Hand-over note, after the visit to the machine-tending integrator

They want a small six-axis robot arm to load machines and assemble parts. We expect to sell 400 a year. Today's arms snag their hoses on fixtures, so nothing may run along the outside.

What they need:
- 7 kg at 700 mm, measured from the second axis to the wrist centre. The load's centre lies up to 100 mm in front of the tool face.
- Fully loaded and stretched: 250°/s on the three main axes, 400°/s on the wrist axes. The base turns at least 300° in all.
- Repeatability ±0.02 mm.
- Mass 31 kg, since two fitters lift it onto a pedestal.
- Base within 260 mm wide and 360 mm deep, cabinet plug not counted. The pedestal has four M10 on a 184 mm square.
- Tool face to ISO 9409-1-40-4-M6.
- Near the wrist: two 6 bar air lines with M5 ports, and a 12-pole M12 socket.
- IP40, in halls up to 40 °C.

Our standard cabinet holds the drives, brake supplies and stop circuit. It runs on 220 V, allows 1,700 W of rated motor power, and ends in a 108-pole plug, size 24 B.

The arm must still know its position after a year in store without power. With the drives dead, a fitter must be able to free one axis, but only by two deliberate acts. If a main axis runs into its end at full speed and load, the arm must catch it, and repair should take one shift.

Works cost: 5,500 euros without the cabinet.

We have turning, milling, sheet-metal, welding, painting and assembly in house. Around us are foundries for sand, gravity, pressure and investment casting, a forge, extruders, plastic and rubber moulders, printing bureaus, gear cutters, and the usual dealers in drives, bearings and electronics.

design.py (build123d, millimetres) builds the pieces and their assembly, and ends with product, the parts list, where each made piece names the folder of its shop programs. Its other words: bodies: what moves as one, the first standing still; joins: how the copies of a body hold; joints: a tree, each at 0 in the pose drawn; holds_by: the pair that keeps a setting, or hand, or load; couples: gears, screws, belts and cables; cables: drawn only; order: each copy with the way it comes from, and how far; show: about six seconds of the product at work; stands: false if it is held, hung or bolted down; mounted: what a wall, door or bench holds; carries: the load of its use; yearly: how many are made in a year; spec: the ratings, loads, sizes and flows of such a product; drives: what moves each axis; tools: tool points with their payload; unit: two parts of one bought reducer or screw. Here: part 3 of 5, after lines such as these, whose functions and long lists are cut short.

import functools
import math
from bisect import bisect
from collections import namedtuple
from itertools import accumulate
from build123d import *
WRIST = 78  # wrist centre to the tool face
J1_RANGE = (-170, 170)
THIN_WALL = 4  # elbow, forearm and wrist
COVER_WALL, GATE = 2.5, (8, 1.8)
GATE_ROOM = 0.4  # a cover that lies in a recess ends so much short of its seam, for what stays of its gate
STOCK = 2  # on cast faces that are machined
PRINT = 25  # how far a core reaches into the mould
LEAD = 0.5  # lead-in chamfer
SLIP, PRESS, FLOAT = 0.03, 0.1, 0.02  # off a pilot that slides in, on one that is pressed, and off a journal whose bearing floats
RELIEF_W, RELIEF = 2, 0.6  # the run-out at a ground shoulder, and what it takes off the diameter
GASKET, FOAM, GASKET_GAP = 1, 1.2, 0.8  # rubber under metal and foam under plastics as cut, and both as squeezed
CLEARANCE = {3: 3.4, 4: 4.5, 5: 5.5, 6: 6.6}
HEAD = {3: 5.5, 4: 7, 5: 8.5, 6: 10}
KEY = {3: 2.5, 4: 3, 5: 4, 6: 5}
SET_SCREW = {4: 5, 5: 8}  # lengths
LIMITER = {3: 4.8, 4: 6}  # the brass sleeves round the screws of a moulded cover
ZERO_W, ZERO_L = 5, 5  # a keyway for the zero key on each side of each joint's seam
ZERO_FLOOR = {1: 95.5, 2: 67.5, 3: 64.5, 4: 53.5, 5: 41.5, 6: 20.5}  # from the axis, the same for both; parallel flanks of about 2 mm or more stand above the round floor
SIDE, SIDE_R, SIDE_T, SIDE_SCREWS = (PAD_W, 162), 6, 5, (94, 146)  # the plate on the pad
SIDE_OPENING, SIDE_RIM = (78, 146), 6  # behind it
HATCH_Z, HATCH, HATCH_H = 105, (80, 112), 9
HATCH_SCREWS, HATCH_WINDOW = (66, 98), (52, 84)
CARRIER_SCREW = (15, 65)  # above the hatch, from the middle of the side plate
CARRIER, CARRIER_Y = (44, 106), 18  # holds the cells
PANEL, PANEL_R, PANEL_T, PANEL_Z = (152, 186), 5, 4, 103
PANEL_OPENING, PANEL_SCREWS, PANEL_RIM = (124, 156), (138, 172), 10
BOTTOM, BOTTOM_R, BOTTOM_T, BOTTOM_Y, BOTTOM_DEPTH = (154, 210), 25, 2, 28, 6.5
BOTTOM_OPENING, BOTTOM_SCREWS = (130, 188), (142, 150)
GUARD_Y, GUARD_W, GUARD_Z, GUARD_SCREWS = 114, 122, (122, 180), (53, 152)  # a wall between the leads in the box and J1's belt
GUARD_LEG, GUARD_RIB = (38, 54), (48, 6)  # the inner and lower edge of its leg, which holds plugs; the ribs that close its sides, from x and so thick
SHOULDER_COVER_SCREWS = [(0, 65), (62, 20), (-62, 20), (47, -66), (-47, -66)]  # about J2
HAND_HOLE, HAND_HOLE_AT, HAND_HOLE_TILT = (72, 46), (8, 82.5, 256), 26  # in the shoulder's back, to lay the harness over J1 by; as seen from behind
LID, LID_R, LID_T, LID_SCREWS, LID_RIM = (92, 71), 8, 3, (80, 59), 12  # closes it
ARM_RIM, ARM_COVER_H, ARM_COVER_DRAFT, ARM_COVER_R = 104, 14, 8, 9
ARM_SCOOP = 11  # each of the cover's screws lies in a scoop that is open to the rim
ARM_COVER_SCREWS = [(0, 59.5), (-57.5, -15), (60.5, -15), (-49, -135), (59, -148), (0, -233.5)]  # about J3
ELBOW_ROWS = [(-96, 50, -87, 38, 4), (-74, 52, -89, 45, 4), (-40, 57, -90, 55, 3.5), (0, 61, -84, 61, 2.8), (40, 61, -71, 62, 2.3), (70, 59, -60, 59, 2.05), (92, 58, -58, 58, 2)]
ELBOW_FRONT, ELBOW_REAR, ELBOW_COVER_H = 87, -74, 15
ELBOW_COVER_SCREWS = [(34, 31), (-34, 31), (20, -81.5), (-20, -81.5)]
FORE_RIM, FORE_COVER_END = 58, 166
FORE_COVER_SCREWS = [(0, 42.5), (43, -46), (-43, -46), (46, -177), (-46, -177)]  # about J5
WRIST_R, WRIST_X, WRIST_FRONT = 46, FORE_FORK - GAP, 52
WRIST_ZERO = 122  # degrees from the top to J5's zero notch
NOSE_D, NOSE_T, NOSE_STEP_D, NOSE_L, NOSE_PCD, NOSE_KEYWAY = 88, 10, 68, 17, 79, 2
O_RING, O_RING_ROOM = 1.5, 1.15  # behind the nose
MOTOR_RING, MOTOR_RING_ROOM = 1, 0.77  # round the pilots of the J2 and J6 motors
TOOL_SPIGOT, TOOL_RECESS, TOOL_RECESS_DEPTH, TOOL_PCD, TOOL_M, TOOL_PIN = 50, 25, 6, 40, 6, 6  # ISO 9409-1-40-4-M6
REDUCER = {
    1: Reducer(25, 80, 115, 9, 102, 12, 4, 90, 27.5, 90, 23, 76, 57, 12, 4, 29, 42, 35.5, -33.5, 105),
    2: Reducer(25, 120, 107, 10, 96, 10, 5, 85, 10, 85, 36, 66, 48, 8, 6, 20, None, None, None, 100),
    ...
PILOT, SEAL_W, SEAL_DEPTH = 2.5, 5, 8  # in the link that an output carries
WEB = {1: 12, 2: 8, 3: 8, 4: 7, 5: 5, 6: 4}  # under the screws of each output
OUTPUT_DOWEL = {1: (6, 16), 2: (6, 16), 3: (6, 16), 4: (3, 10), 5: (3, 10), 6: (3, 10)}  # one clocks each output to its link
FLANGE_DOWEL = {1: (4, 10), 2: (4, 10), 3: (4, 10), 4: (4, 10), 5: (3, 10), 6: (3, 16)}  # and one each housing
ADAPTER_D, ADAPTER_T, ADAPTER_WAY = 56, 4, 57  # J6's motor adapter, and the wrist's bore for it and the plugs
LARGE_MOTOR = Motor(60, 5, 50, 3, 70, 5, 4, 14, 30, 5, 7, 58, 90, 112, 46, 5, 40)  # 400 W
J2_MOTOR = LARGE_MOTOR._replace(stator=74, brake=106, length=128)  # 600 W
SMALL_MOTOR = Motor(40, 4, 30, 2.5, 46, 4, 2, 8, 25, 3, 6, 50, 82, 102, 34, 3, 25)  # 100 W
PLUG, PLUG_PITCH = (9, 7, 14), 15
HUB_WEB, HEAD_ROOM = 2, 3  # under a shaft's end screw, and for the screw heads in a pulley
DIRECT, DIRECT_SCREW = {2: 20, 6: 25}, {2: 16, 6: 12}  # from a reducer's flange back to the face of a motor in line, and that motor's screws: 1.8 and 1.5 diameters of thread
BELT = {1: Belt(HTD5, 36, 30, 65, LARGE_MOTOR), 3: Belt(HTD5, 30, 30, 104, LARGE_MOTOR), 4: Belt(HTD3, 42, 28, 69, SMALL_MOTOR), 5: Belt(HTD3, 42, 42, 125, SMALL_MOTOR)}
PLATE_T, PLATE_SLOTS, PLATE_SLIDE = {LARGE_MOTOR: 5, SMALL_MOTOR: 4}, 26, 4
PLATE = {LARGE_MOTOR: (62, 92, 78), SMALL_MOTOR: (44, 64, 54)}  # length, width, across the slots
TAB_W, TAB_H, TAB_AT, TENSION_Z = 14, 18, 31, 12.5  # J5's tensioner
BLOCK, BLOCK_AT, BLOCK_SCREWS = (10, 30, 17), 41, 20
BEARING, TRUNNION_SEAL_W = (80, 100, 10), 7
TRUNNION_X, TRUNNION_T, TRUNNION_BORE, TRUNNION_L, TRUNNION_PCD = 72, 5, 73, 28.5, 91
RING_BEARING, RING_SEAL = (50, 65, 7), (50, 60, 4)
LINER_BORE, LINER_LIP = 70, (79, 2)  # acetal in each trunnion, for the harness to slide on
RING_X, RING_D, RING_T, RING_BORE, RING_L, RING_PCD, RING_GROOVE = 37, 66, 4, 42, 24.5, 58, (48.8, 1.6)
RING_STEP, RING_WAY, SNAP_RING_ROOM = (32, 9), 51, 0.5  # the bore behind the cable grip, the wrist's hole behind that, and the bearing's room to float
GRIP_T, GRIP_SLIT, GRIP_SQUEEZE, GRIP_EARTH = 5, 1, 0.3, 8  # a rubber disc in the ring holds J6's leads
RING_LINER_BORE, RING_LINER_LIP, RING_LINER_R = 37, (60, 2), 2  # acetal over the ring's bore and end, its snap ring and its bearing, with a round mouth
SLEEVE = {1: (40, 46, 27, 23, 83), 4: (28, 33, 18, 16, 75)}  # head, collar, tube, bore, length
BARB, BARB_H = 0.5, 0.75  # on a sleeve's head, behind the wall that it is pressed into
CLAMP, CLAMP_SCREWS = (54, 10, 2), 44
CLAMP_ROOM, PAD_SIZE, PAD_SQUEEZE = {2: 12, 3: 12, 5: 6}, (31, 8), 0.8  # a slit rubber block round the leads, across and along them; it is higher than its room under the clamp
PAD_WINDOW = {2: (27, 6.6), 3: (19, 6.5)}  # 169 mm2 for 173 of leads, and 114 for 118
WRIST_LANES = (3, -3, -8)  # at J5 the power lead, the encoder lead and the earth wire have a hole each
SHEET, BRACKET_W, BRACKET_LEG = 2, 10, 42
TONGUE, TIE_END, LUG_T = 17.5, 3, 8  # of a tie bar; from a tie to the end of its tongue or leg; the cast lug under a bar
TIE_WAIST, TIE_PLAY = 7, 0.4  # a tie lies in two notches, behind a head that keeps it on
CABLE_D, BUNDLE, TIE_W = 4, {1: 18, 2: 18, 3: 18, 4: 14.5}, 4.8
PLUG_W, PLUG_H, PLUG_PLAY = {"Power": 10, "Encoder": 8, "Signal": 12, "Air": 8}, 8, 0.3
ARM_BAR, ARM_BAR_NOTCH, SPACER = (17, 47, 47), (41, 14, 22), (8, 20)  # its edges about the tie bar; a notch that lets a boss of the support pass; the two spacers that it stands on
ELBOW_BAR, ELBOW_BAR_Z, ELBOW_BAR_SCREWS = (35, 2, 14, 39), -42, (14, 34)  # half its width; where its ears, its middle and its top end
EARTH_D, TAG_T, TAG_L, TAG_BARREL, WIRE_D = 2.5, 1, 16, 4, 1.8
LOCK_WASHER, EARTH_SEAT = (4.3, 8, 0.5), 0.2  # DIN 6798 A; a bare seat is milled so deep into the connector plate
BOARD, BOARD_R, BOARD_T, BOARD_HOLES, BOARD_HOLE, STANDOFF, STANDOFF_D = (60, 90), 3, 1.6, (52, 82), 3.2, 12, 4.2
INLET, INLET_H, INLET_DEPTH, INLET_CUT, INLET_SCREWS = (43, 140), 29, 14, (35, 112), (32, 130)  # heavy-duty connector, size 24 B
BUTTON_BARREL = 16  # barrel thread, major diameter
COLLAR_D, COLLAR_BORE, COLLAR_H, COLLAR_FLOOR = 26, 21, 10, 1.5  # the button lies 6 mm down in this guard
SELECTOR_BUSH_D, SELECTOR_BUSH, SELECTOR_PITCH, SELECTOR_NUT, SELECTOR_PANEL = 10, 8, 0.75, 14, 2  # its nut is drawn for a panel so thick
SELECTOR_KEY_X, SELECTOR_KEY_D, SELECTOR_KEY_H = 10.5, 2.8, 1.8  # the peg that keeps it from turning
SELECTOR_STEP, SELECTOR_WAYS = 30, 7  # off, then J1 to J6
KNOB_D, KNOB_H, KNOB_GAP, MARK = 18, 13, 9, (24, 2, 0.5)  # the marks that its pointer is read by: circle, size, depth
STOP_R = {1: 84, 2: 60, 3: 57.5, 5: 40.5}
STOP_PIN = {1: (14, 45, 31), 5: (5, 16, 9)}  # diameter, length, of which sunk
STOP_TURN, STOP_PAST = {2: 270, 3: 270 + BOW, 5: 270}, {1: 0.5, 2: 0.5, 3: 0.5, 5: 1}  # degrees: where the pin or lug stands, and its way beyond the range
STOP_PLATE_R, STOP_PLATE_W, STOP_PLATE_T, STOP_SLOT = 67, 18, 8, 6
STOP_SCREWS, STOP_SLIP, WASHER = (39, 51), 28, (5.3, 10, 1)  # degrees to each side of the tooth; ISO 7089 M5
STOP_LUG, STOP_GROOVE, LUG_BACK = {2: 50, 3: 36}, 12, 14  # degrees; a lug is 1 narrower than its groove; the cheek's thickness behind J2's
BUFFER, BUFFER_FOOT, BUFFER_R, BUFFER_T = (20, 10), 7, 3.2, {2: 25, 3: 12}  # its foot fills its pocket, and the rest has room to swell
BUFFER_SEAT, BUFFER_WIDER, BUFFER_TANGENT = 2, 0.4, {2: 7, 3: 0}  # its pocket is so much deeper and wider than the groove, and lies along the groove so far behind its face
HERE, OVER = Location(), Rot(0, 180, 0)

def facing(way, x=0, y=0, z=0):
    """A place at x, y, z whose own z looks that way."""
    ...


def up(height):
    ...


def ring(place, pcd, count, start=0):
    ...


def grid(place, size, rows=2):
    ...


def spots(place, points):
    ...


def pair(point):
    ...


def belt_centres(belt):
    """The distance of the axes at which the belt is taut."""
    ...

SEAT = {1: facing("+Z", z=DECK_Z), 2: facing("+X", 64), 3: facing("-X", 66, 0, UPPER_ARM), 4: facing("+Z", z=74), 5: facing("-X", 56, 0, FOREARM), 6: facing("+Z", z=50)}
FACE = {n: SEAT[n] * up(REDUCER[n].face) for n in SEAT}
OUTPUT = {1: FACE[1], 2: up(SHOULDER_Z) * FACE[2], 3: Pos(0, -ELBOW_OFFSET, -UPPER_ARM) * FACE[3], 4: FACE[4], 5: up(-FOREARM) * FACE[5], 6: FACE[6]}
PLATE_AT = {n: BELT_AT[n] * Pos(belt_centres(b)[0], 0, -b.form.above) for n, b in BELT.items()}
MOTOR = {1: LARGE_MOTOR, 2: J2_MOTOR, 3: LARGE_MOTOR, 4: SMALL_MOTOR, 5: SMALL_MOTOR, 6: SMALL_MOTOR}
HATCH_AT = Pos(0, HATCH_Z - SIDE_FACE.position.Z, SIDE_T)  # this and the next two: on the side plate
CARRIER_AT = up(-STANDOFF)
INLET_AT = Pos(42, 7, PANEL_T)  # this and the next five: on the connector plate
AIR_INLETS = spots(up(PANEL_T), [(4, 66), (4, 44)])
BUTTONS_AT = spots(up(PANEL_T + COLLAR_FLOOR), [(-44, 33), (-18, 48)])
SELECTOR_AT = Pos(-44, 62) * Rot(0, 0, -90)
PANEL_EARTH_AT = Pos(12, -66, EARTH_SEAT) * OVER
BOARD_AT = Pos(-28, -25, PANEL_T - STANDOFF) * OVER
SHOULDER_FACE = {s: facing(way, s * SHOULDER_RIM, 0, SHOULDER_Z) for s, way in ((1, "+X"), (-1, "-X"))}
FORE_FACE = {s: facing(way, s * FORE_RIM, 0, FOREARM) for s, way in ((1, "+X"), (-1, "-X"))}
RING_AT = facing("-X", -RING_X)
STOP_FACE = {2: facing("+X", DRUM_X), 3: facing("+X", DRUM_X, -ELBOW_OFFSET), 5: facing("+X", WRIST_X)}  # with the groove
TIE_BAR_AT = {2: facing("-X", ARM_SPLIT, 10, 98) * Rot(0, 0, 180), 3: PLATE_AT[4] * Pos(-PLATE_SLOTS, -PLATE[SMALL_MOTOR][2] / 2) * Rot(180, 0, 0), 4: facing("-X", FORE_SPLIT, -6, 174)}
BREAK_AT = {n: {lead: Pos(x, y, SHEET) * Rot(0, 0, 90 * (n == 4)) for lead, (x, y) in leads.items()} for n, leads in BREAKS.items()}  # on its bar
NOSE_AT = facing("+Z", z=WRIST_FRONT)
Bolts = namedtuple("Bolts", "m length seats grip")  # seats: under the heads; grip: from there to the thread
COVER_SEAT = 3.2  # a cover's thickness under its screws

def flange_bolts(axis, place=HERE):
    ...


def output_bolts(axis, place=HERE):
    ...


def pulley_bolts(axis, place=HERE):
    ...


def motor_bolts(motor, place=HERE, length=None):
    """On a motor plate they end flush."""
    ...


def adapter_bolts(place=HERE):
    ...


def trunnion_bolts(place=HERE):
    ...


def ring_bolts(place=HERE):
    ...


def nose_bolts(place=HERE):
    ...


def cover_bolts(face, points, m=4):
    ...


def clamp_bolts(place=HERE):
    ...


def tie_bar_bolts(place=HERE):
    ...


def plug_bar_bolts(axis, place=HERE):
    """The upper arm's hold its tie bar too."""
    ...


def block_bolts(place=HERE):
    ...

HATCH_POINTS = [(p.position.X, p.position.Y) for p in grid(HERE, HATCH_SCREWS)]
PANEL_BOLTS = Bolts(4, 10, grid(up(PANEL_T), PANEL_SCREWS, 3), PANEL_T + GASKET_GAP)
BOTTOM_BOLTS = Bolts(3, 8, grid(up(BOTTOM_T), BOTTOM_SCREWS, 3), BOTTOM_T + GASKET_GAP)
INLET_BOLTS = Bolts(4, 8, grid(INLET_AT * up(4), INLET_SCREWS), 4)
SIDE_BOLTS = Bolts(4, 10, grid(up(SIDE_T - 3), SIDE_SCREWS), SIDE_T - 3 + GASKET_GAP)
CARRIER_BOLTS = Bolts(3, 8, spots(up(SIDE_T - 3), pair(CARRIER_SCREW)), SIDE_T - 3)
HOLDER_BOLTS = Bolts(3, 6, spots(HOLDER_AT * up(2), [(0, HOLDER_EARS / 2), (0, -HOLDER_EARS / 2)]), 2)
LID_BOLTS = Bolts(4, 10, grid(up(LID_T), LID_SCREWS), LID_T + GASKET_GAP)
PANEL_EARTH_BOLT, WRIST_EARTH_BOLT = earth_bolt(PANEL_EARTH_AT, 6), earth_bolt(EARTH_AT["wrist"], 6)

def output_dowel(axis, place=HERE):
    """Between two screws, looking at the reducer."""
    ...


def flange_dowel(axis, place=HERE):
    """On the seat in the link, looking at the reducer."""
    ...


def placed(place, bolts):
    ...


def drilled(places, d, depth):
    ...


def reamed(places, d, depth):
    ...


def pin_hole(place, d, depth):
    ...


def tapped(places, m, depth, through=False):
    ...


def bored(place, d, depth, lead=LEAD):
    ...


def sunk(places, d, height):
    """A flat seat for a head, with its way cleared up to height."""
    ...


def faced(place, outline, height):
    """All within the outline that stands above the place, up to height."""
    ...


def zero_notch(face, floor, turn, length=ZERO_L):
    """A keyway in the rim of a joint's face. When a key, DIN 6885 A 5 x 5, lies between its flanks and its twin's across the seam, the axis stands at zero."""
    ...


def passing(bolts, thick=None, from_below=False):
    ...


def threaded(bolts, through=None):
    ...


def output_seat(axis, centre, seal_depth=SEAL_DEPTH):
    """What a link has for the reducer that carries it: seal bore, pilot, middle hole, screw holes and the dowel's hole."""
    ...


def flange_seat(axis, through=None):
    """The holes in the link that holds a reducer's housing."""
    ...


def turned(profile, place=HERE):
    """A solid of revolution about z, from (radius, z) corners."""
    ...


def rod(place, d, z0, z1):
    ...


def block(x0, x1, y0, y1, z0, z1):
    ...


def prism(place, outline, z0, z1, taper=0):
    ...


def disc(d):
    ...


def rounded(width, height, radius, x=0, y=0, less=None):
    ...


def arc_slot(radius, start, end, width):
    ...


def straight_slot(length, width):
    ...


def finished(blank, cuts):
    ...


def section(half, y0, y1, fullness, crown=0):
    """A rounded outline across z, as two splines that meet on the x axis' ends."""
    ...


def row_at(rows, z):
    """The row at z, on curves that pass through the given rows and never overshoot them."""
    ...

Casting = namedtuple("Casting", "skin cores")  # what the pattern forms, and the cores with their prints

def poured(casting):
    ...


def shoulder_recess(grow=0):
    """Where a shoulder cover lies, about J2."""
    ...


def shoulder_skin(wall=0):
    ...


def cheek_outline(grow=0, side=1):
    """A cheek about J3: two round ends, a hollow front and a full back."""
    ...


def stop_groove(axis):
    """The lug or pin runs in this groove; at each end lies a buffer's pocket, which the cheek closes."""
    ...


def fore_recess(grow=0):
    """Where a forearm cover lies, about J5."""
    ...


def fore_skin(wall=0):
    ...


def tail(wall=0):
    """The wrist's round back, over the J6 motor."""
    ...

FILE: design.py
@functools.cache
def wrist_casting():
    j5, across = OUTPUT[5] * OVER, facing("+X")
    with BuildPart() as skin:
        add([rod(across, 2 * WRIST_R, -WRIST_X - STOCK - 1, WRIST_X + STOCK + 1), rod(HERE, NOSE_D, 0, WRIST_FRONT + STOCK + 1), tail()])
    with BuildPart() as core:
        add([tail(THIN_WALL), rod(across, 2 * (WRIST_R - THIN_WALL - 1), -27, 22), rod(HERE, ADAPTER_WAY - 2 * STOCK, 0, WRIST_FRONT + STOCK + 1)])
        add(rod(OUTPUT[5], REDUCER[5].seal + 8, -20, 0) + rod(OUTPUT[5], 50, -1, WEB[5] + STOCK), mode=Mode.SUBTRACT)
        add([rod(j5, 12, -10, 10), rod(j5, REDUCER[5].seal - 2 * STOCK, PILOT + STOCK, 20), rod(RING_AT, RING_WAY - 2 * STOCK, -15, 5), rod(RING_AT, RING_D - 2 * STOCK, STOCK, 12)])
        add([rod(across, 2 * WRIST_R + 10, *sorted((s * (WRIST_X + STOCK), s * (WRIST_X + PRINT)))) for s in (1, -1)])
        add(rod(HERE, NOSE_D + 4, WRIST_FRONT + STOCK, WRIST_FRONT + PRINT))
    return Casting(skin.part, [core.part])


WRIST_CUTS = [
    faced(STOP_FACE[5], disc(220), STOCK + 1),
    *output_seat(5, 16, WRIST_X - OUTPUT[5].position.X),
    *stop_groove(5),
    zero_notch(STOP_FACE[5], ZERO_FLOOR[5], WRIST_ZERO, ZERO_L - 1),
    faced(facing("-X", -WRIST_X), disc(220), STOCK + 1),
    bored(facing("-X", -WRIST_X), RING_D, WRIST_X - RING_X),
    bored(RING_AT, RING_WAY, 11, 0),
    faced(OUTPUT[5] * up(WEB[5]), disc(41), STOCK + 1),
    threaded(ring_bolts(RING_AT)),
    faced(NOSE_AT, disc(220), STOCK + 1),
    bored(NOSE_AT, REDUCER[6].flange, WRIST_FRONT - SEAT[6].position.Z + ADAPTER_T),
    bored(SEAT[6] * up(-ADAPTER_T), ADAPTER_WAY, DIRECT[6] - ADAPTER_T + 0.5, 0),
    *flange_seat(6),
    threaded(nose_bolts(NOSE_AT)),
]


def make_wrist_body():
    return finished(poured(wrist_casting()), WRIST_CUTS)


# ---------------------------------------------------------------- moulded covers
Cover = namedtuple("Cover", "solid room")  # with its screw pockets; and what the core forms. The rim lies at z = 0.


def scoops(rim, points, width, z0, z1):
    """They run from a cover's screws straight out through its rim."""
    ways = [rim.wire().closest_points(Vertex(*p, 0))[0] - Vector(p) for p in points]
    return [prism(Pos(p) * Rot(0, 0, math.degrees(math.atan2(way.Y, way.X))) * Pos(width, 0), straight_slot(3 * width, width), z0, z1, -2) for p, way in zip(points, ways)]


def pocketed(outer, inner, points, m=4):
    """Sinks the screws into a cover, each in a boss of its own with a hole for its sleeve, which stands on the casting and so sets the gasket's squeeze."""
    r, hole, slope, high = HEAD[m] / 2 + 1.2, LIMITER[m] / 2, math.tan(math.radians(2)), 25
    with BuildPart() as solid:
        add(outer)
        add([turned([(0, -1), (hole, -1), (hole, COVER_SEAT), (r, COVER_SEAT), (r + high * slope, high), (0, high)], p) for p in spots(HERE, points)], mode=Mode.SUBTRACT)
    with BuildPart() as room:
        add(inner)
        add([turned([(0, -5), (r + 1.7, -5), (r + 2.7, high), (0, high)], p) for p in spots(HERE, points)], mode=Mode.SUBTRACT)
    return Cover(solid.part, room.part)


def eased(cover):
    """Rounds the corners inside a cover, at its bosses and its end wall, with half the wall."""
    room = cover.room.solid()

    def is_corner(edge):
        normals = [face.normal_at(edge @ 0.5) for face in room.faces() if edge in face.edges()]
        return normals[0].get_angle(normals[-1]) > 25 and edge.bounding_box().max.Z > 0

    return cover._replace(room=room.fillet(COVER_WALL / 2, room.edges().filter_by(is_corner)))


def cut_from_skin(skin, face, recess, points, m):
    local = (face * up(GASKET_GAP)).inverse()
    outer, inner = ((local * skin(wall)).intersect(prism(Pos(0, GATE_ROOM), recess(-wall), -bool(wall), 25, 2)).solid() for wall in (0, COVER_WALL))
    return pocketed(outer, inner, points, m)


def cushion(outline, height, draft, radius, z0=0):
    solid = prism(HERE, outline, z0, height, draft)
    return solid.fillet(radius, solid.faces().sort_by(Axis.Z)[-1].edges())


@functools.cache
def shoulder_cover():
    return cut_from_skin(shoulder_skin, SHOULDER_FACE[1], shoulder_recess, SHOULDER_COVER_SCREWS, 4)


@functools.cache
def forearm_cover():
    return eased(cut_from_skin(fore_skin, FORE_FACE[1], fore_recess, FORE_COVER_SCREWS, 3))


@functools.cache
def arm_cover(side):
    if side < 0:
        return Cover(*(mirror(half, Plane.YZ) for half in arm_cover(1)))
    outer = cushion(cheek_outline(), ARM_COVER_H, ARM_COVER_DRAFT, ARM_COVER_R)
    inner = cushion(cheek_outline(-COVER_WALL), ARM_COVER_H - COVER_WALL, ARM_COVER_DRAFT, ARM_COVER_R - COVER_WALL, -1)
    outer = outer.cut(*scoops(cheek_outline(), ARM_COVER_SCREWS, ARM_SCOOP, COVER_SEAT, ARM_COVER_H + 1))
    inner = inner.cut(*scoops(cheek_outline(), ARM_COVER_SCREWS, ARM_SCOOP + 4, -2, ARM_COVER_H + 1))
    return eased(pocketed(outer, inner, ARM_COVER_SCREWS))

@functools.cache
def elbow_cover():
    _, half, y0, y1, fullness = row_at(ELBOW_ROWS, ELBOW_REAR)

    def dome(wall):
        rows = [(-bool(wall), wall), (5, wall + 1), (9, wall + 3.5), (ELBOW_COVER_H - 2 - 0.8 * wall, wall + 8), (ELBOW_COVER_H - wall, wall + 15)]
        return Solid.make_loft([up(z) * section(half - inset, y0 + inset, y1 - inset, fullness) for z, inset in rows])

    return pocketed(dome(0), dome(COVER_WALL + 0.2), ELBOW_COVER_SCREWS)


@functools.cache
def hatch():
    outer = cushion(rounded(*HATCH, 7), HATCH_H, 3, 3)
    inner = cushion(rounded(HATCH[0] - 2 * COVER_WALL, HATCH[1] - 2 * COVER_WALL, 7 - COVER_WALL), HATCH_H - COVER_WALL, 3, 1, -1)
    return pocketed(outer, inner, HATCH_POINTS)


def gate_land(cover, length=0):
    """A flat on the rim's lower end, where the gate is cut off."""
    end = cover.solid.bounding_box().min.Y
    return block(-GATE[0] / 2, GATE[0] / 2, end - length, end + 1.5, 0, GATE[1])


def moulded(cover):
    with BuildPart() as shell:
        add([cover.solid, gate_land(cover)])
        add(cover.room, mode=Mode.SUBTRACT)
    return shell.part


@functools.cache
def make_shoulder_cover():
    return moulded(shoulder_cover())


@functools.cache
def make_belt_cover():
    return moulded(arm_cover(1))


@functools.cache
def make_harness_cover():
    return moulded(arm_cover(-1))


@functools.cache
def make_forearm_cover():
    return moulded(forearm_cover())


@functools.cache
def make_elbow_cover():
    return moulded(elbow_cover())


@functools.cache
def make_battery_hatch():
    return moulded(hatch())


# ---------------------------------------------------------------- gaskets
def cover_land(cover):
    """The face of a cover's rim and bosses."""
    return Sketch([-face for face in (cover.solid - cover.room).faces().filter_by(Plane.XY).group_by(Axis.Z)[0]])


def frame_land(size, radius, opening, corner, bolts):
    with BuildSketch() as land:
        RectangleRounded(*size, radius)
        RectangleRounded(*opening, corner, mode=Mode.SUBTRACT)
        with Locations(*points(bolts.seats)):
            Circle(CLEARANCE[bolts.m] / 2, mode=Mode.SUBTRACT)
    return land.sketch


def points(places):
    return [(place.position.X, place.position.Y) for place in places]


def sheet(outline, thickness):
    with BuildPart() as piece:
        extrude(outline, amount=thickness, dir=(0, 0, 1))
    return piece.part


def make_shoulder_gasket():
    return sheet(cover_land(shoulder_cover()), FOAM)


def make_arm_gasket():
    return sheet(cover_land(arm_cover(1)), FOAM)


def make_forearm_gasket():
    return sheet(cover_land(forearm_cover()), FOAM)


def make_elbow_gasket():
    return sheet(cover_land(elbow_cover()), FOAM)


def make_hatch_gasket():
    return sheet(cover_land(hatch()), FOAM)


def make_panel_gasket():
    return sheet(frame_land(PANEL, PANEL_R, PANEL_OPENING, 8, PANEL_BOLTS), GASKET)


def make_side_gasket():
    return sheet(frame_land(SIDE, SIDE_R, SIDE_OPENING, 8, SIDE_BOLTS), GASKET)


def make_lid_gasket():
    return sheet(frame_land(LID, LID_R, (HAND_HOLE[0], HAND_HOLE[1] / math.cos(math.radians(HAND_HOLE_TILT))), 11, LID_BOLTS), GASKET)


def make_bottom_gasket():
    return sheet(frame_land(BOTTOM, BOTTOM_R, BOTTOM_OPENING, 20, BOTTOM_BOLTS), GASKET)


# ---------------------------------------------------------------- turned pieces
Turned = namedtuple("Turned", "start outside inside lead mouth", defaults=[0])  # steps along z from start: diameter, up to; mouth: a radius at the bore's far end


def stepped(start, steps, way, lead):
    """The corners (radius, z) of a row of steps, outside (way 1) or inside (way -1), with a chamfer on each edge that stands out."""
    corners, before = [], None
    for (d, end), after in zip(steps, [step[0] for step in steps[1:]] + [None]):
        first, last = (0 if not d else lead if other is None else max(min(lead, way * (d - other) / 4), 0) for other in (before, after))
        corners += [(d / 2 - way * first, start)] * bool(first) + [(d / 2, start + first), (d / 2, end - last)] + [(d / 2 - way * last, end)] * bool(last)
        start, before = end, d
    return corners


def bore_of(shape):
    """Its corners; the last two are the ends of a round mouth."""
    corners, (d, end) = stepped(shape.start, shape.inside, -1, shape.lead), shape.inside[-1]
    return corners[:-2] + [(d / 2, end - shape.mouth), (d / 2 + shape.mouth, end)] if shape.mouth else corners


def lathed(shape):
    outside, inside = stepped(shape.start, shape.outside, 1, shape.lead), bore_of(shape)
    with BuildPart() as piece:
        with BuildSketch(Plane.XZ):
            if shape.mouth:
                with BuildLine():
                    Polyline(inside[-1], *outside[::-1], *inside[:-1])
                    RadiusArc(*inside[-2:], shape.mouth)
                make_face()
            else:
                Polygon(*outside, *inside[::-1], align=None)
        revolve(axis=Axis.Z)
    return piece.part


def motor_seat(axis):
    """An adapter's steps for the O-ring and the pilot."""
    motor = MOTOR[axis]
    return [(motor.pilot + 2.8 * MOTOR_RING, MOTOR_RING_ROOM - DIRECT[axis]), (motor.pilot, motor.pilot_h + 0.5 - DIRECT[axis])]


TRUNNION = Turned(0, [(BEARING[1] - SLIP, TRUNNION_T), (BEARING[0] - RELIEF, TRUNNION_T + RELIEF_W), (BEARING[0] - FLOAT, TRUNNION_L)], [(TRUNNION_BORE, TRUNNION_L)], LEAD)
TRUNNION_CUTS = [passing(trunnion_bolts(), from_below=True)]
LINER = Turned(LINER_LIP[1], [(TRUNNION_BORE + PRESS, TRUNNION_L), (LINER_LIP[0], TRUNNION_L + LINER_LIP[1])], [(LINER_BORE, TRUNNION_L + LINER_LIP[1])], LEAD)
SNAP_RING_AT = FORE_RIM - RING_X + SNAP_RING_ROOM
WRIST_RING = Turned(0, [(RING_D - SLIP, RING_T), (RING_BEARING[0] - RELIEF, RING_T + RELIEF_W), (RING_BEARING[0] - FLOAT, SNAP_RING_AT),
                        (RING_GROOVE[0], SNAP_RING_AT + RING_GROOVE[1]), (RING_BEARING[0] - FLOAT, RING_L)], [RING_STEP, (RING_BORE, RING_L)], 0.3)
WRIST_RING_CUTS = [passing(ring_bolts(), from_below=True), threaded(placed(RING_AT.inverse(), WRIST_EARTH_BOLT))]
WRIST_LINER = Turned(RING_STEP[1] + GRIP_T, [(RING_BORE + PRESS, RING_L), (RING_LINER_LIP[0], RING_L + RING_LINER_LIP[1])], [(RING_LINER_BORE, RING_L + RING_LINER_LIP[1])], LEAD, RING_LINER_R)
COLLAR = Turned(0, [(COLLAR_D, COLLAR_H)], [(BUTTON_BARREL + 0.2, COLLAR_FLOOR), (COLLAR_BORE, COLLAR_H)], LEAD)
J2_ADAPTER = Turned(-DIRECT[2], [(REDUCER[2].body - 1, -REDUCER[2].depth), (REDUCER[2].output + 1 - SLIP, PILOT - REDUCER[2].depth)],
                    [*motor_seat(2), (36, PILOT - REDUCER[2].depth)], 0.3)
J2_ADAPTER_CUTS = [passing(adapter_bolts()), threaded(motor_bolts(J2_MOTOR, up(-DIRECT[2]), DIRECT_SCREW[2]), DIRECT[2] - REDUCER[2].depth + PILOT)]
J6_ADAPTER = Turned(-DIRECT[6], [(ADAPTER_D, -ADAPTER_T), (REDUCER[6].flange - SLIP, 0)], [*motor_seat(6), (22, -REDUCER[6].depth - 0.5), (REDUCER[6].body, 0)], 0.3)
J6_ADAPTER_CUTS = [passing(flange_bolts(6), from_below=True)._replace(depth=ADAPTER_T), reamed([flange_dowel(6) * OVER], FLANGE_DOWEL[6][0], ADAPTER_T + 0.5),
                   threaded(motor_bolts(SMALL_MOTOR, up(-DIRECT[6]) * Rot(0, 0, 90), DIRECT_SCREW[6]), DIRECT[6] - REDUCER[6].depth - 0.5)]
NOSE_SEAL_AT = NOSE_L - NOSE_KEYWAY - SEAL_W - 0.5
NOSE = Turned(0, [(NOSE_D, NOSE_T), (NOSE_STEP_D, NOSE_L)], [(REDUCER[6].flange + 4, O_RING_ROOM), (REDUCER[6].flange + SLIP, 7.5), (REDUCER[6].nose + 2, NOSE_SEAL_AT), (REDUCER[6].seal, NOSE_L)], 0.3)
NOSE_CUTS = [passing(nose_bolts()), zero_notch(up(NOSE_L), TOOL_SPIGOT / 2, 0, NOSE_KEYWAY)]  # the key lies across its face, and its end enters the flange
TOOL_FACE = WRIST - FACE[6].position.Z
TOOL_FLANGE = Turned(-PILOT, [(TOOL_SPIGOT, TOOL_FACE)], [(REDUCER[6].output, 0), (0, TOOL_FACE - TOOL_RECESS_DEPTH), (TOOL_RECESS, TOOL_FACE)], LEAD)
TOOL_FLANGE_CUTS = [sunk(output_bolts(6).seats, HEAD[REDUCER[6].out_m] + 0.5, TOOL_FACE - TOOL_RECESS_DEPTH - WEB[6] + 0.2), passing(output_bolts(6)),
                    tapped(ring(up(TOOL_FACE), TOOL_PCD, 4, 45), TOOL_M, 8), reamed(ring(up(TOOL_FACE), TOOL_PCD, 1, 180), TOOL_PIN, 6),
                    zero_notch(up(TOOL_FACE), ZERO_FLOOR[6], 0, WRIST - WRIST_FRONT - NOSE_L + NOSE_KEYWAY), pin_hole(output_dowel(6), OUTPUT_DOWEL[6][0], OUTPUT_DOWEL[6][1] / 2)]


def sleeve(axis):
    """It lines the spinning bore of a hollow reducer, and is pressed into the link above it until its barb snaps behind the wall."""
    head, collar, tube, bore, length = SLEEVE[axis]
    return Turned(WEB[axis] + 2 - length, [(tube, 0.1), (head + BARB, BARB_H), (head + PRESS, WEB[axis]), (collar, WEB[axis] + 2)], [(bore, WEB[axis] + 2)], LEAD)


def tip_diameter(form, teeth):
    return round(teeth * form.pitch / math.pi - 2 * form.land, 2)


def toothed(form, teeth):
    """A pulley's outline, with a groove on the x axis."""
    tips, flank = tip_diameter(form, teeth) / 2, math.radians(form.flank)
    middle = tips - form.depth + form.root
    x, y = middle - form.root * math.sin(flank), form.root * math.cos(flank)
    mouth = y + (tips - x) * math.tan(flank)
    with BuildSketch() as groove:
        with BuildLine():
            ThreePointArc((x, y), (middle - form.root, 0), (x, -y))
            Polyline((x, -y), (tips, -mouth), (tips + 1, 0), (tips, mouth), (x, y))
        make_face()
    with BuildSketch() as outline:
        Circle(tips)
        with PolarLocations(0, teeth):
            add(groove.sketch, mode=Mode.SUBTRACT)
        fillet([v for v in outline.vertices() if math.hypot(v.X, v.Y) > tips - 0.01], form.tip)
    return outline.sketch


def wheel(axis):
    """The blank of a reducer's pulley, from the face of the input end."""
    r, form = REDUCER[axis], BELT[axis].form
    return Turned(-form.length, [(tip_diameter(form, BELT[axis].wheel), form.pilot)], [(r.end, HEAD_ROOM - form.length), (r.bore, 0), (r.end, form.pilot)], 0.3)


def reducer_pulley(axis):
    form, blank = BELT[axis].form, wheel(axis)
    with BuildPart() as pulley:
        with BuildSketch(Plane.XY.offset(-form.length)):
            add(toothed(form, BELT[axis].wheel))
        extrude(amount=form.length + form.pilot)
        add(turned([(0, blank.start), *stepped(blank.start, blank.inside, -1, blank.lead), (0, form.pilot)]), mode=Mode.SUBTRACT)
    return finished(pulley.part, [passing(pulley_bolts(axis))])


def make_trunnion():
    return finished(lathed(TRUNNION), TRUNNION_CUTS)


def make_trunnion_liner():
    return lathed(LINER)


def make_wrist_ring():
    return finished(lathed(WRIST_RING), WRIST_RING_CUTS)


def make_wrist_liner():
    return lathed(WRIST_LINER)


def make_button_guard():
    return lathed(COLLAR)


def make_j2_adapter():
    return finished(lathed(J2_ADAPTER), J2_ADAPTER_CUTS)


def make_j6_adapter():
    return finished(lathed(J6_ADAPTER), J6_ADAPTER_CUTS)


def make_nose():
    return finished(lathed(NOSE), NOSE_CUTS)


def make_tool_flange():
    return finished(lathed(TOOL_FLANGE), TOOL_FLANGE_CUTS)


def make_j1_sleeve():
    return lathed(sleeve(1))


def make_j4_sleeve():
    return lathed(sleeve(4))


def make_j1_pulley():
    return reducer_pulley(1)


def make_j3_pulley():
    return reducer_pulley(3)


def make_wrist_pulley():
    return reducer_pulley(4)


# ---------------------------------------------------------------- plates and brackets
def plate_outline(motor):
    """The motor's pilot in the middle, and four slots along the belt."""
    length, width, across = PLATE[motor]
    with BuildSketch() as outline:
        RectangleRounded(length, width, motor.frame / 10)
        Circle(motor.pilot / 2 + 0.1, mode=Mode.SUBTRACT)
        with GridLocations(PLATE_SLOTS, across, 2, 2):
            SlotCenterToCenter(PLATE_SLIDE, CLEARANCE[4], mode=Mode.SUBTRACT)
    return outline.sketch


def plate_cuts(motor):
    return [threaded(motor_bolts(motor, Rot(0, 0, 90)), PLATE_T[motor])]


def upturn(thickness, height):
    """A bend's section: it leaves z = 0 to thickness at x = 0, and rises with one thickness as its inner radius."""
    with BuildSketch() as bend:
        with Locations((0, 2 * thickness)):
            Circle(2 * thickness)
            Circle(thickness, mode=Mode.SUBTRACT)
        Rectangle(2 * thickness, 2 * thickness, align=Align.MIN, mode=Mode.INTERSECT)
        with Locations((thickness, 2 * thickness)):
            Rectangle(thickness, height - 2 * thickness, align=Align.MIN)
    return bend.sketch


def make_large_motor_plate():
    return finished(sheet(plate_outline(LARGE_MOTOR), PLATE_T[LARGE_MOTOR]), plate_cuts(LARGE_MOTOR))


def make_j4_motor_plate():
    return finished(sheet(plate_outline(SMALL_MOTOR), PLATE_T[SMALL_MOTOR]), plate_cuts(SMALL_MOTOR))


TAB_T = PLATE_T[SMALL_MOTOR]
TAB_ROOT = TAB_AT - 2 * TAB_T
TENSION_BOLT = Bolts(4, 20, [facing("+X", BLOCK_AT + BLOCK[0] / 2, 0, TENSION_Z)], BLOCK_AT + BLOCK[0] / 2 - TAB_AT)
J5_PLATE_CUTS = [*plate_cuts(SMALL_MOTOR), threaded(TENSION_BOLT, TAB_T)]


def make_j5_motor_plate():
    with BuildPart() as plate:
        with BuildSketch():
            add(plate_outline(SMALL_MOTOR))
            with Locations((TAB_ROOT, 0)):
                Rectangle(TAB_T, TAB_W, align=(Align.MAX, Align.CENTER))
        extrude(amount=TAB_T)
        with BuildSketch(Plane.XZ):  # the tension screw pulls on this tab
            with Locations((TAB_ROOT, 0)):
                add(upturn(TAB_T, TAB_H))
        extrude(amount=TAB_W / 2, both=True)
    return finished(plate.part, J5_PLATE_CUTS)


BLOCK_CUTS = [passing(block_bolts()), passing(placed(Pos(-BLOCK_AT, 0), TENSION_BOLT), BLOCK[0])]


def make_tension_block():
    with BuildPart() as bar:
        Box(*BLOCK, align=(Align.CENTER, Align.CENTER, Align.MIN))
    return finished(bar.part, BLOCK_CUTS)


def make_harness_clamp():
    with BuildSketch() as outline:
        SlotOverall(*CLAMP[:2])
        with Locations(*points(clamp_bolts().seats)):
            Circle(CLEARANCE[3] / 2, mode=Mode.SUBTRACT)
    return sheet(outline.sketch, CLAMP[2])


def tie_notches():
    """About the end of a tongue that runs up y."""
    with BuildSketch() as notches:
        with Locations(*pair((BRACKET_W / 2, -TIE_END - TIE_W / 2))):
            RectangleRounded(BRACKET_W - TIE_WAIST, TIE_W + TIE_PLAY, 0.3)
    return notches.sketch


def make_tie_bar():
    half, end = BRACKET_W / 2, 3 * PLATE_SLOTS / 2 + BRACKET_W / 2
    with BuildSketch() as outline:
        Polygon((-half, -half), (end, -half), (end, half), (half, half), (half, TONGUE), (-half, TONGUE), align=None)
        fillet(outline.vertices(), 2)
        with Locations((0, TONGUE)):
            add(tie_notches(), mode=Mode.SUBTRACT)
        with Locations(*points(tie_bar_bolts().seats)):
            Circle(CLEARANCE[4] / 2, mode=Mode.SUBTRACT)
    return sheet(outline.sketch, SHEET)


def tie_at(axis):
    """A cable tie on its bar: z runs along the bundle's middle, and the tongue lies at -x."""
    return TIE_BAR_AT[axis] * up(SHEET / 2) * (OVER if axis == 4 else HERE) * Location(Plane((0, TONGUE - TIE_END - TIE_W, (SHEET + BUNDLE[axis]) / 2), (0, 0, 1), (0, 1, 0)))


def make_cable_grip():
    """It is slit, so that it goes over leads that have their plugs on."""
    with BuildSketch() as outline:
        Circle(RING_BORE / 2 + GRIP_SQUEEZE)
        for turn, radius, d in ((90, PLUG_PITCH / 2, CABLE_D), (270, PLUG_PITCH / 2, CABLE_D), (0, GRIP_EARTH, EARTH_D)):
            with PolarLocations(radius, 1, turn):
                Circle((d - GRIP_SQUEEZE) / 2, mode=Mode.SUBTRACT)
                Rectangle(RING_BORE / 2, GRIP_SLIT, align=(Align.MIN, Align.CENTER), mode=Mode.SUBTRACT)
    return sheet(outline.sketch, GRIP_T)


def make_clamp_pad(axis):
    """Cut across the leads, and slit on the saddle's side so that it goes over them."""
    height = CLAMP_ROOM[axis] + PAD_SQUEEZE
    windows = [(0, *PAD_WINDOW[axis])] if axis in PAD_WINDOW else [(-y, d - GRIP_SQUEEZE, d - GRIP_SQUEEZE) for y, d in zip(WRIST_LANES, (CABLE_D, CABLE_D, EARTH_D))]
    with BuildSketch() as outline:
        RectangleRounded(PAD_SIZE[0], height, 1)
        for x, width, high in windows:
            with Locations((x, 0)):
                add(straight_slot(width, high) if width > high else disc(width), mode=Mode.SUBTRACT)
                Rectangle(GRIP_SLIT, height, align=(Align.CENTER, Align.MIN), mode=Mode.SUBTRACT)
    return sheet(outline.sketch, PAD_SIZE[1])


def plug_kind(lead):
    what, side = lead
    return {"user": "Signal", "air": "Air"}.get(what, "Encoder" if side else "Power")


def plug_bar(axis, corners):
    """A flat bar with a window for each socket to snap into."""
    with BuildSketch() as outline:
        Polygon(*corners, align=None)
        fillet(outline.vertices(), 7.5 if axis == 1 else 3)
        for lead, place in BREAK_AT[axis].items():
            with Locations(up(-SHEET) * place):
                Rectangle(PLUG_W[plug_kind(lead)] + PLUG_PLAY, PLUG_H + PLUG_PLAY, mode=Mode.SUBTRACT)
        with Locations(*points(plug_bar_bolts(axis).seats)):
            Circle(CLEARANCE[4] / 2, mode=Mode.SUBTRACT)
    return sheet(outline.sketch, SHEET)


def make_belt_guard():
    half, (low, high), (inner, end) = GUARD_W / 2, GUARD_Z, GUARD_LEG
    return plug_bar(1, [(-half, low), (inner, low), (inner, end), (half, end), (half, high), (-half, high)])


def make_arm_plug_bar():
    (near, far, top), (notch, low, high), half = ARM_BAR, ARM_BAR_NOTCH, BRACKET_W / 2
    start, end = PLATE_SLOTS / 2 - half, 3 * PLATE_SLOTS / 2 + half
    return plug_bar(2, [(start, half), (start, -half), (near, -half), (near, -top), (far, -top), (far, -high), (notch, -low), (end, -half / 2), (end, half)])


def make_elbow_plug_bar():
    half, ear, middle, top = ELBOW_BAR
    side = [(half - 14, middle), (half - 14, ear), (half, ear), (half, top - BRACKET_W), (half - 14, top)]
    return plug_bar(4, side + [(-x, y) for x, y in side[::-1]])


def make_stop_plate():
    """Half a ring round J1's reducer, with a tooth that reaches into the pin's way."""
    radius, d, (near, far) = STOP_R[1], STOP_PIN[1][0], STOP_SCREWS
    tooth = round(2 * radius * math.sin(math.radians(180 - J1_RANGE[1] - STOP_PAST[1])) - d, 1)
    with BuildSketch() as outline:
        add(arc_slot(STOP_PLATE_R, -far - STOP_SLIP - 3, far + STOP_SLIP + 3, STOP_PLATE_W))
        with Locations((STOP_PLATE_R, 0)):
            Rectangle(radius + d / 2 - STOP_PLATE_R, tooth, align=(Align.MIN, Align.CENTER))
        fillet(outline.vertices().filter_by(lambda v: abs(abs(v.Y) - tooth / 2) < 0.01), 4)
        for side in (1, -1):
            add(arc_slot(STOP_PLATE_R, *sorted((side * (near - STOP_SLIP), side * (far + STOP_SLIP))), STOP_SLOT), mode=Mode.SUBTRACT)
    return sheet(outline.sketch, STOP_PLATE_T)


def make_buffer(axis):
    """Its foot is pressed between the pocket's walls, and its face against the step of the pocket's floor."""
    length, width = BUFFER
    with BuildSketch() as outline:
        add(rounded(length - BUFFER_R, width, BUFFER_R - 1, (length - BUFFER_R) / 2))
        add(rounded(BUFFER_FOOT, STOP_GROOVE + BUFFER_WIDER + PRESS, BUFFER_R, length - (BUFFER_FOOT - PRESS) / 2))
    return sheet(outline.sketch, BUFFER_T[axis])


def make_shoulder_lid():
    with BuildSketch() as outline:
        RectangleRounded(*LID, LID_R)
        with Locations(*points(LID_BOLTS.seats)):
            Circle(CLEARANCE[LID_BOLTS.m] / 2, mode=Mode.SUBTRACT)
    return sheet(outline.sketch, LID_T)


def bracket_at(axis):
    """On the motor's side of its plate, about the reducer's axis: x runs from the screws to the harness, y away from the motor."""
    return PLATE_AT[axis] * Pos(-belt_centres(BELT[axis])[0], 0) * Location(Plane((0, 0, 0), (0, -1, 0), (0, 0, -1)))


def bracket_outline(axis):
    """An arm from the motor plate's screws to the bend."""
    centres, side, root, half = -belt_centres(BELT[axis])[0], -PLATE[MOTOR[axis]][2] / 2, -BUNDLE[axis] / 2 - 2 * SHEET, BRACKET_W / 2
    with BuildSketch() as outline:
        Polygon((side - half, centres - PLATE_SLOTS / 2 - half), (side + half, centres - PLATE_SLOTS / 2 - half), (side + half, -half), (root, -half), (root, half), (side - half, half), align=None)
        fillet([v for v in outline.vertices() if v.X < root - 1], 3)
        with Locations((side, centres - PLATE_SLOTS / 2), (side, centres + PLATE_SLOTS / 2)):
            Circle(CLEARANCE[4] / 2, mode=Mode.SUBTRACT)
    return outline.sketch


def bracket(axis):
    with BuildPart() as arm:
        extrude(bracket_outline(axis), amount=SHEET, dir=(0, 0, 1))
        with BuildSketch(Plane.XZ):  # the harness is tied to this leg
            with Locations((-BUNDLE[axis] / 2 - 2 * SHEET, 0)):
                add(upturn(SHEET, BRACKET_LEG))
        extrude(amount=BRACKET_W / 2, both=True)
        with BuildSketch(Plane.YZ.offset(-BUNDLE[axis] / 2)):
            with Locations((0, BRACKET_LEG)):
                add(tie_notches())
        extrude(amount=-SHEET, mode=Mode.SUBTRACT)
    return arm.part


def make_j1_bracket():
    return bracket(1)


def make_j4_bracket():
    return bracket(4)


def from_behind(places):
    return [spot * OVER for spot in spots(HERE, points(places))]


BOARD_POSTS = grid(BOARD_AT, BOARD_HOLES)
PANEL_EARTH_SEAT = faced(PANEL_EARTH_AT, rounded(12, 26, 5.9, 0, 6), 1)
PANEL_CUTS = [threaded(PANEL_EARTH_BOLT, PANEL_T), tapped(from_behind(INLET_BOLTS.seats), INLET_BOLTS.m, PANEL_T, True),
              tapped(from_behind(AIR_INLETS), 10, PANEL_T, True), drilled(from_behind(BOARD_POSTS), STANDOFF_D, PANEL_T)]
PANEL_MARKS = sunk([SELECTOR_AT * Rot(0, 0, -90 - SELECTOR_STEP * k) * Pos(MARK[0] / 2, 0, PANEL_T - MARK[2]) for k in range(SELECTOR_WAYS)], MARK[1], MARK[2] + 0.2)
PANEL_PEG = sunk([SELECTOR_AT * Pos(SELECTOR_KEY_X, 0, SELECTOR_KEY_H + 0.2) * OVER], SELECTOR_KEY_D + 0.3, SELECTOR_KEY_H + 0.4)
SIDE_CUTS = [threaded(cover_bolts(HATCH_AT, HATCH_POINTS), SIDE_T), *(cut for bolts in (SIDE_BOLTS, CARRIER_BOLTS) for cut in (sunk(bolts.seats, HEAD[bolts.m] + 1, 3.2), passing(bolts, SIDE_T - 3)))]
CARRIER_CUTS = [threaded(placed(CARRIER_AT.inverse(), HOLDER_BOLTS), SHEET), drilled(spots(up(SHEET), pair(CARRIER_SCREW)), STANDOFF_D, SHEET)]


def panel_outline():
    with BuildSketch() as outline:
        RectangleRounded(*PANEL, PANEL_R)
        with Locations(*points([INLET_AT])):
            RectangleRounded(*INLET_CUT, 2, mode=Mode.SUBTRACT)
        with Locations(*points(BUTTONS_AT)):
            Circle(BUTTON_BARREL / 2 + 0.1, mode=Mode.SUBTRACT)
        with Locations(*points([SELECTOR_AT])):
            Circle(SELECTOR_BUSH_D / 2 + 0.1, mode=Mode.SUBTRACT)
        with Locations(*points(PANEL_BOLTS.seats)):
            Circle(CLEARANCE[PANEL_BOLTS.m] / 2, mode=Mode.SUBTRACT)
    return outline.sketch


def make_connector_plate():
    return finished(sheet(panel_outline(), PANEL_T), [PANEL_EARTH_SEAT, PANEL_PEG, PANEL_MARKS, *PANEL_CUTS])


def side_outline():
    with BuildSketch() as outline:
        RectangleRounded(*SIDE, SIDE_R)
        with Locations(*points([HATCH_AT])):
            RectangleRounded(*HATCH_WINDOW, 9, mode=Mode.SUBTRACT)
    return outline.sketch


def make_side_plate():
    return finished(sheet(side_outline(), SIDE_T), SIDE_CUTS)


def carrier_outline():
    return rounded(*CARRIER, 4, 0, CARRIER_Y)


def make_battery_carrier():
    return finished(sheet(carrier_outline(), SHEET), CARRIER_CUTS)


def make_bottom_plate():
    with BuildSketch() as outline:
        RectangleRounded(*BOTTOM, BOTTOM_R)
        with Locations(*points(BOTTOM_BOLTS.seats)):
            Circle(CLEARANCE[BOTTOM_BOLTS.m] / 2, mode=Mode.SUBTRACT)
    return sheet(outline.sketch, BOTTOM_T)


def make_encoder_board():
    with BuildSketch() as outline:
        RectangleRounded(*BOARD, BOARD_R)
        with GridLocations(*BOARD_HOLES, 2, 2):
            Circle(BOARD_HOLE / 2, mode=Mode.SUBTRACT)
    return sheet(outline.sketch, BOARD_T)


# ---------------------------------------------------------------- bought: reducers
def holes_for(bolts, depth):
    """The tapped holes of a bought part."""
    return [tapped([seat * up(-bolts.grip) for seat in bolts.seats], bolts.m, depth, True)]


def reducer_floor(axis):
    return 3 - REDUCER[axis].depth


def housing_cuts(axis):
    r = REDUCER[axis]
    return [passing(flange_bolts(axis), r.thick), drilled([Pos(r.pcd / 2, 0, r.thick)], FLANGE_DOWEL[axis][0], r.thick)] + holes_for(adapter_bolts(), 8) * (axis == 2)


def output_cuts(axis):
    face, (d, length) = up(REDUCER[axis].face), OUTPUT_DOWEL[axis]
    bolts = output_bolts(axis, face)
    return holes_for(bolts, bolts.length - bolts.grip + 1.5) + [drilled([output_dowel(axis, face) * OVER], d, length / 2 + 0.5)]


def input_cuts(axis):
    return holes_for(pulley_bolts(axis, up(REDUCER[axis].end_z)), 6.5) if axis in BELT else []

def make_reducer_housing(axis):
    """The circular spline, with the outer ring of the crossed roller bearing."""
    r, floor = REDUCER[axis], reducer_floor(axis)
    outside = [(r.body - SLIP, 0)] * bool(r.depth) + [(r.flange - SLIP * (axis == 6), r.thick), (r.nose - SLIP * (axis == 5), r.face - 3)]
    inside = ([(r.end + 0.6, floor)] if axis in BELT else []) + [(r.output + 1, r.face - 8.05), (r.output + 3.1, r.face - 4.95), (r.output + 1, r.face - 3)]
    return finished(lathed(Turned(-r.depth, outside, inside, 0.3)), housing_cuts(axis))


def make_reducer_output(axis):
    """The flexspline's cup, on the inner ring of that bearing."""
    r = REDUCER[axis]
    inside = [(r.output - 3, r.face - min(2 * r.out_m + 2, r.face / 2)), (r.bore + 6.6 * (axis in BELT), r.face)]
    return finished(lathed(Turned(reducer_floor(axis) + 0.5, [(r.output - SLIP, r.face - 8), (r.output + 3, r.face - 5), (r.output - SLIP, r.face)], inside, 0.3)), output_cuts(axis))


def keyway(motor):
    return block(0, motor.shaft / 2 + 0.46 * motor.key, -motor.key / 2, motor.key / 2, -50, 50)


def make_wave_generator(axis):
    """On a hollow shaft where a belt drives it; else on a keyed hub for the motor's shaft."""
    r, motor, cam = REDUCER[axis], MOTOR[axis], reducer_floor(axis) + 1
    if axis in BELT:
        return finished(lathed(Turned(r.end_z, [(r.end - SLIP, cam), (r.output - 3.6, cam + 8), (r.bore + 6, r.face - 1)], [(r.bore, r.face - 1)], 0.3)), input_cuts(axis))
    end, hub = motor.reach - DIRECT[axis], 1.75 * motor.shaft
    with BuildPart() as cam_hub:
        add(lathed(Turned(cam - 3, [(hub, cam), (r.output - 3.6, cam + 7), (hub, end + HUB_WEB)], [(motor.shaft, end), (CLEARANCE[motor.end_m], end + HUB_WEB)], 0.3)))
        add(up(end - 50) * keyway(motor), mode=Mode.SUBTRACT)
    return cam_hub.part


# ---------------------------------------------------------------- bought: motors, belts and their pulleys
def motor_section(motor):
    """A square with its corners taken off for the screws."""
    with BuildSketch() as outline:
        Rectangle(motor.frame, motor.frame)
        across = motor.pcd - HEAD[motor.m] - 1
        Rectangle(across, across, rotation=45, mode=Mode.INTERSECT)
    return outline.sketch


def plug_places(motor):
    """Power and brake, then encoder: z looks out of the motor's side."""
    return [facing("+Y", 0, motor.frame / 2, side * PLUG_PITCH / 2 - motor.plugs) for side in (1, -1)]


def make_motor_stator(motor):
    with BuildPart() as case:
        extrude(motor_section(motor), amount=-motor.stator)
        with BuildSketch():
            RectangleRounded(motor.frame, motor.frame, motor.corner)
            with PolarLocations(motor.pcd / 2, motor.screws, -45):
                Circle(CLEARANCE[motor.m] / 2, mode=Mode.SUBTRACT)
        extrude(amount=-motor.flange)
        add(lathed(Turned(-1, [(motor.pilot - SLIP, motor.pilot_h)], [(0, motor.pilot_h)], 0.3)))
        add([rod(HERE, motor.shaft + 0.1, -motor.stator, motor.reach), rod(HERE, motor.frame / 2 + 1, 3 - motor.stator, -motor.flange - 2)], mode=Mode.SUBTRACT)
    return case.part


def shaft_cuts(motor):
    return [tapped([up(motor.reach)], motor.end_m, 12, True)]


def make_motor_rotor(motor):
    with BuildPart() as rotor:
        add(lathed(Turned(-motor.brake - 6, [(motor.shaft, 4 - motor.stator), (motor.frame / 2, -motor.flange - 3), (motor.shaft, motor.reach)], [(0, motor.reach)], 0.3)))
        with BuildSketch(Plane.YZ):
            with Locations((0, motor.reach / 2 + 2)):
                SlotOverall(motor.reach - 8, motor.key, rotation=90)
        extrude(amount=motor.shaft / 2 + 0.4 * motor.key)
    return finished(rotor.part, shaft_cuts(motor))


def make_motor_brake(motor):
    with BuildPart() as brake:
        with BuildSketch(Plane.XY.offset(-motor.brake)):
            add(motor_section(motor))
            Circle(motor.shaft / 2 + 0.5, mode=Mode.SUBTRACT)
        extrude(amount=motor.brake - motor.stator)
    return brake.part


def make_motor_encoder(motor):
    return lathed(Turned(-motor.length, [(motor.cap, -motor.brake)], [(0, -motor.brake - 7), (motor.shaft + 1, -motor.brake)], 1))


def make_motor_plug():
    with BuildPart() as plug:
        Box(PLUG[0], PLUG[2], PLUG[1], align=(Align.CENTER, Align.CENTER, Align.MIN))
        chamfer(plug.edges().filter_by(Axis.Z).group_by(Axis.Y)[0], 2)  # its key
    return plug.part


def set_screw_places(belt):
    """One bears on the key, the other on the shaft; from the motor's face."""
    form, motor = belt.form, belt.motor
    z = form.above - form.face / 2 - form.rim - form.hub_l / 2
    return [facing("+X", motor.shaft / 2 + 0.4 * motor.key + SET_SCREW[form.set_m], 0, z), facing("+Y", 0, motor.shaft / 2 + SET_SCREW[form.set_m], z)]


def pinion_cuts(belt):
    form, z = belt.form, set_screw_places(belt)[0].position.Z
    return [tapped([facing("+X", form.hub / 2, 0, z), facing("+Y", 0, form.hub / 2, z)], form.set_m, (form.hub - belt.motor.shaft) / 2 + 1, True)]


def make_motor_pulley(belt):
    form, tips = belt.form, tip_diameter(belt.form, belt.pinion)
    low, high = form.above - form.face / 2, form.above + form.face / 2
    with BuildPart() as pulley:
        add(lathed(Turned(low - form.rim - form.hub_l, [(form.hub, low - form.rim), (tips + 4, low)], [(0, low)], 0.3)))
        with BuildSketch(Plane.XY.offset(low)):
            add(toothed(form, belt.pinion))
        extrude(amount=form.face)
        add(lathed(Turned(high, [(tips + 4, high + form.rim)], [(0, high + form.rim)], 0.3)))
        add(rod(HERE, belt.motor.shaft, 0, high + 2 * form.rim), mode=Mode.SUBTRACT)
        add(keyway(belt.motor), mode=Mode.SUBTRACT)
    return finished(pulley.part, pinion_cuts(belt))


def on_belt(belt, s, h):
    """The point s along the loop, clockwise from the top of the reducer's pulley, and h outside the pitch line."""
    centres, slant, r1, r2 = belt_centres(belt)
    run, wrap = centres * math.cos(slant), r2 * (math.pi - 2 * slant)
    if s < run + wrap:
        turn, along = math.pi / 2 - slant - max(s - run, 0) / r2, min(s - run, 0)
        return centres + (r2 + h) * math.cos(turn) + along * math.sin(turn), (r2 + h) * math.sin(turn) - along * math.cos(turn)
    s -= 2 * run + wrap
    turn, along = slant - math.pi / 2 - max(s, 0) / r1, min(s, 0)
    return (r1 + h) * math.cos(turn) + along * math.sin(turn), (r1 + h) * math.sin(turn) - along * math.cos(turn)


def mesh_angles(belt):
    """Where a groove of the reducer's pulley, and one of the motor's, must lie to meet the belt's teeth."""
    centres = belt_centres(belt)[0]
    teeth = [on_belt(belt, k * belt.form.pitch, 0) for k in range(belt.teeth)]
    (x1, y1), (x2, y2) = min(teeth), max(teeth)
    return math.degrees(math.atan2(y1, x1)), 180 + math.degrees(math.atan2(y2, x2 - centres))


def make_belt(belt):
    form, (centres, slant, r1, r2) = belt.form, belt_centres(belt)
    flank = [(u, -form.land - depth) for u, depth in form.tooth]
    tooth = [(-u, h) for u, h in flank[::-1]] + flank
    x1, y1 = (r1 + form.back) * math.sin(slant), (r1 + form.back) * math.cos(slant)
    x2, y2 = centres + (r2 + form.back) * math.sin(slant), (r2 + form.back) * math.cos(slant)
    with BuildPart() as loop:
        with BuildSketch():
            with BuildLine():
                Line((x1, y1), (x2, y2))
                ThreePointArc((x2, y2), (centres + r2 + form.back, 0), (x2, -y2))
                Line((x2, -y2), (x1, -y1))
                ThreePointArc((x1, -y1), (-r1 - form.back, 0), (x1, y1))
            make_face()
            Polygon(*[on_belt(belt, (k * form.pitch + u) % (belt.teeth * form.pitch), h) for k in range(belt.teeth) for u, h in tooth][::-1], align=None, mode=Mode.SUBTRACT)
        extrude(amount=form.width / 2, both=True)
    return loop.part


# ---------------------------------------------------------------- bought: bearings, seals and fasteners
def make_bearing_ring(size, outer):
    bore, outside, width = size
    pitch, ball = (bore + outside) / 2, (outside - bore) / 4
    with BuildPart() as race:
        add(lathed(Turned(0, [(outside if outer else pitch - 0.6 * ball, width)], [(pitch + 0.6 * ball if outer else bore, width)], 0.3)))
        with Locations(up(width / 2)):
            Torus(pitch / 2, 0.51 * ball, mode=Mode.SUBTRACT)
    return race.part


def make_bearing_balls(size):
    bore, outside, width = size
    pitch, ball = (bore + outside) / 2, (outside - bore) / 4
    with BuildPart() as cage:
        add(lathed(Turned(width / 2 + 0.1 * ball, [(pitch + 0.35 * ball, width / 2 + 0.6 * ball)], [(pitch - 0.35 * ball, width / 2 + 0.6 * ball)], 0)))
        with Locations(up(width / 2)):
            with PolarLocations(pitch / 2, 24):
                Sphere(ball / 2)
    return cage.part


def make_seal(shaft, bore, width):
    """A lip seal; its open side, at z = width, faces the grease."""
    section = [(0.93, 0), (1, 0.1), (1, 0.9), (0.93, 1), (0.76, 1), (0.72, 0.28), (0.34, 0.28), (0.34, 0.9), (0.16, 0.9), (0, 0.7), (0.15, 0.28), (0.16, 0)]
    with BuildPart() as seal:
        with BuildSketch(Plane.XZ):
            Polygon(*[((shaft + a * (bore - shaft)) / 2, b * width) for a, b in section], align=None)
        revolve(axis=Axis.Z)
    return seal.part


def make_end_cap(d, width):
    return lathed(Turned(-width, [(d, 0)], [(d - 5, -2), (0, 0)], 0.3))


def make_o_ring(bore, cord):
    with BuildPart() as loop:
        Torus((bore + cord) / 2, cord / 2)
    return loop.part


def make_limiter(m):
    return lathed(Turned(0, [(LIMITER[m] + PRESS, GASKET_GAP + COVER_SEAT)], [(CLEARANCE[m] - 0.2, GASKET_GAP + COVER_SEAT)], 0.15))


def make_lock_washer():
    bore, outside, thick = LOCK_WASHER
    with BuildSketch() as outline:
        Circle(outside / 2)
        Circle(bore / 2, mode=Mode.SUBTRACT)
        with PolarLocations(outside / 2, 11):
            Rectangle(1.8, 0.6, mode=Mode.SUBTRACT)
    return sheet(outline.sketch, thick)


def make_washer():
    return lathed(Turned(0, [(WASHER[1], WASHER[2])], [(WASHER[0], WASHER[2])], 0))


def make_spacer():
    return lathed(Turned(0, [SPACER], [(CLEARANCE[4], SPACER[1])], 0.3))


def make_snap_ring():
    with BuildPart() as clip:
        with BuildSketch():
            Circle(RING_GROOVE[0] / 2 + 2.3)
            Circle(RING_GROOVE[0] / 2, mode=Mode.SUBTRACT)
            Rectangle(4, RING_D, align=(Align.CENTER, Align.MIN), mode=Mode.SUBTRACT)
        extrude(amount=RING_GROOVE[1] - 0.1)
    return clip.part


@functools.cache
def make_screw(m, length):
    """ISO 4762."""
    with BuildPart() as screw:
        with BuildSketch(Plane.XZ):
            Polygon((0, -length), (0.39 * m, -length), (m / 2, 0.12 * m - length), (m / 2, 0), (HEAD[m] / 2, 0), (HEAD[m] / 2, 0.9 * m), (HEAD[m] / 2 - 0.1 * m, m), (0, m), align=None)
        revolve(axis=Axis.Z)
        with BuildSketch(Plane.XY.offset(m)):
            RegularPolygon(KEY[m] / 2, 6, major_radius=False)
        extrude(amount=-0.55 * m, mode=Mode.SUBTRACT)
    return screw.part


def make_set_screw(m):
    """ISO 4026."""
    with BuildPart() as screw:
        with Locations(up(-SET_SCREW[m] / 2)):
            Cylinder(m / 2, SET_SCREW[m])
        chamfer(screw.edges().sort_by(Axis.Z)[0], 0.12 * m)
        with BuildSketch():
            RegularPolygon(m / 4, 6, major_radius=False)
        extrude(amount=-m / 2, mode=Mode.SUBTRACT)
    return screw.part


def make_dowel(d, length):
    """ISO 2338 or, hardened, ISO 8734."""
    return lathed(Turned(0, [(d, length)], [(0, length)], d / 10))
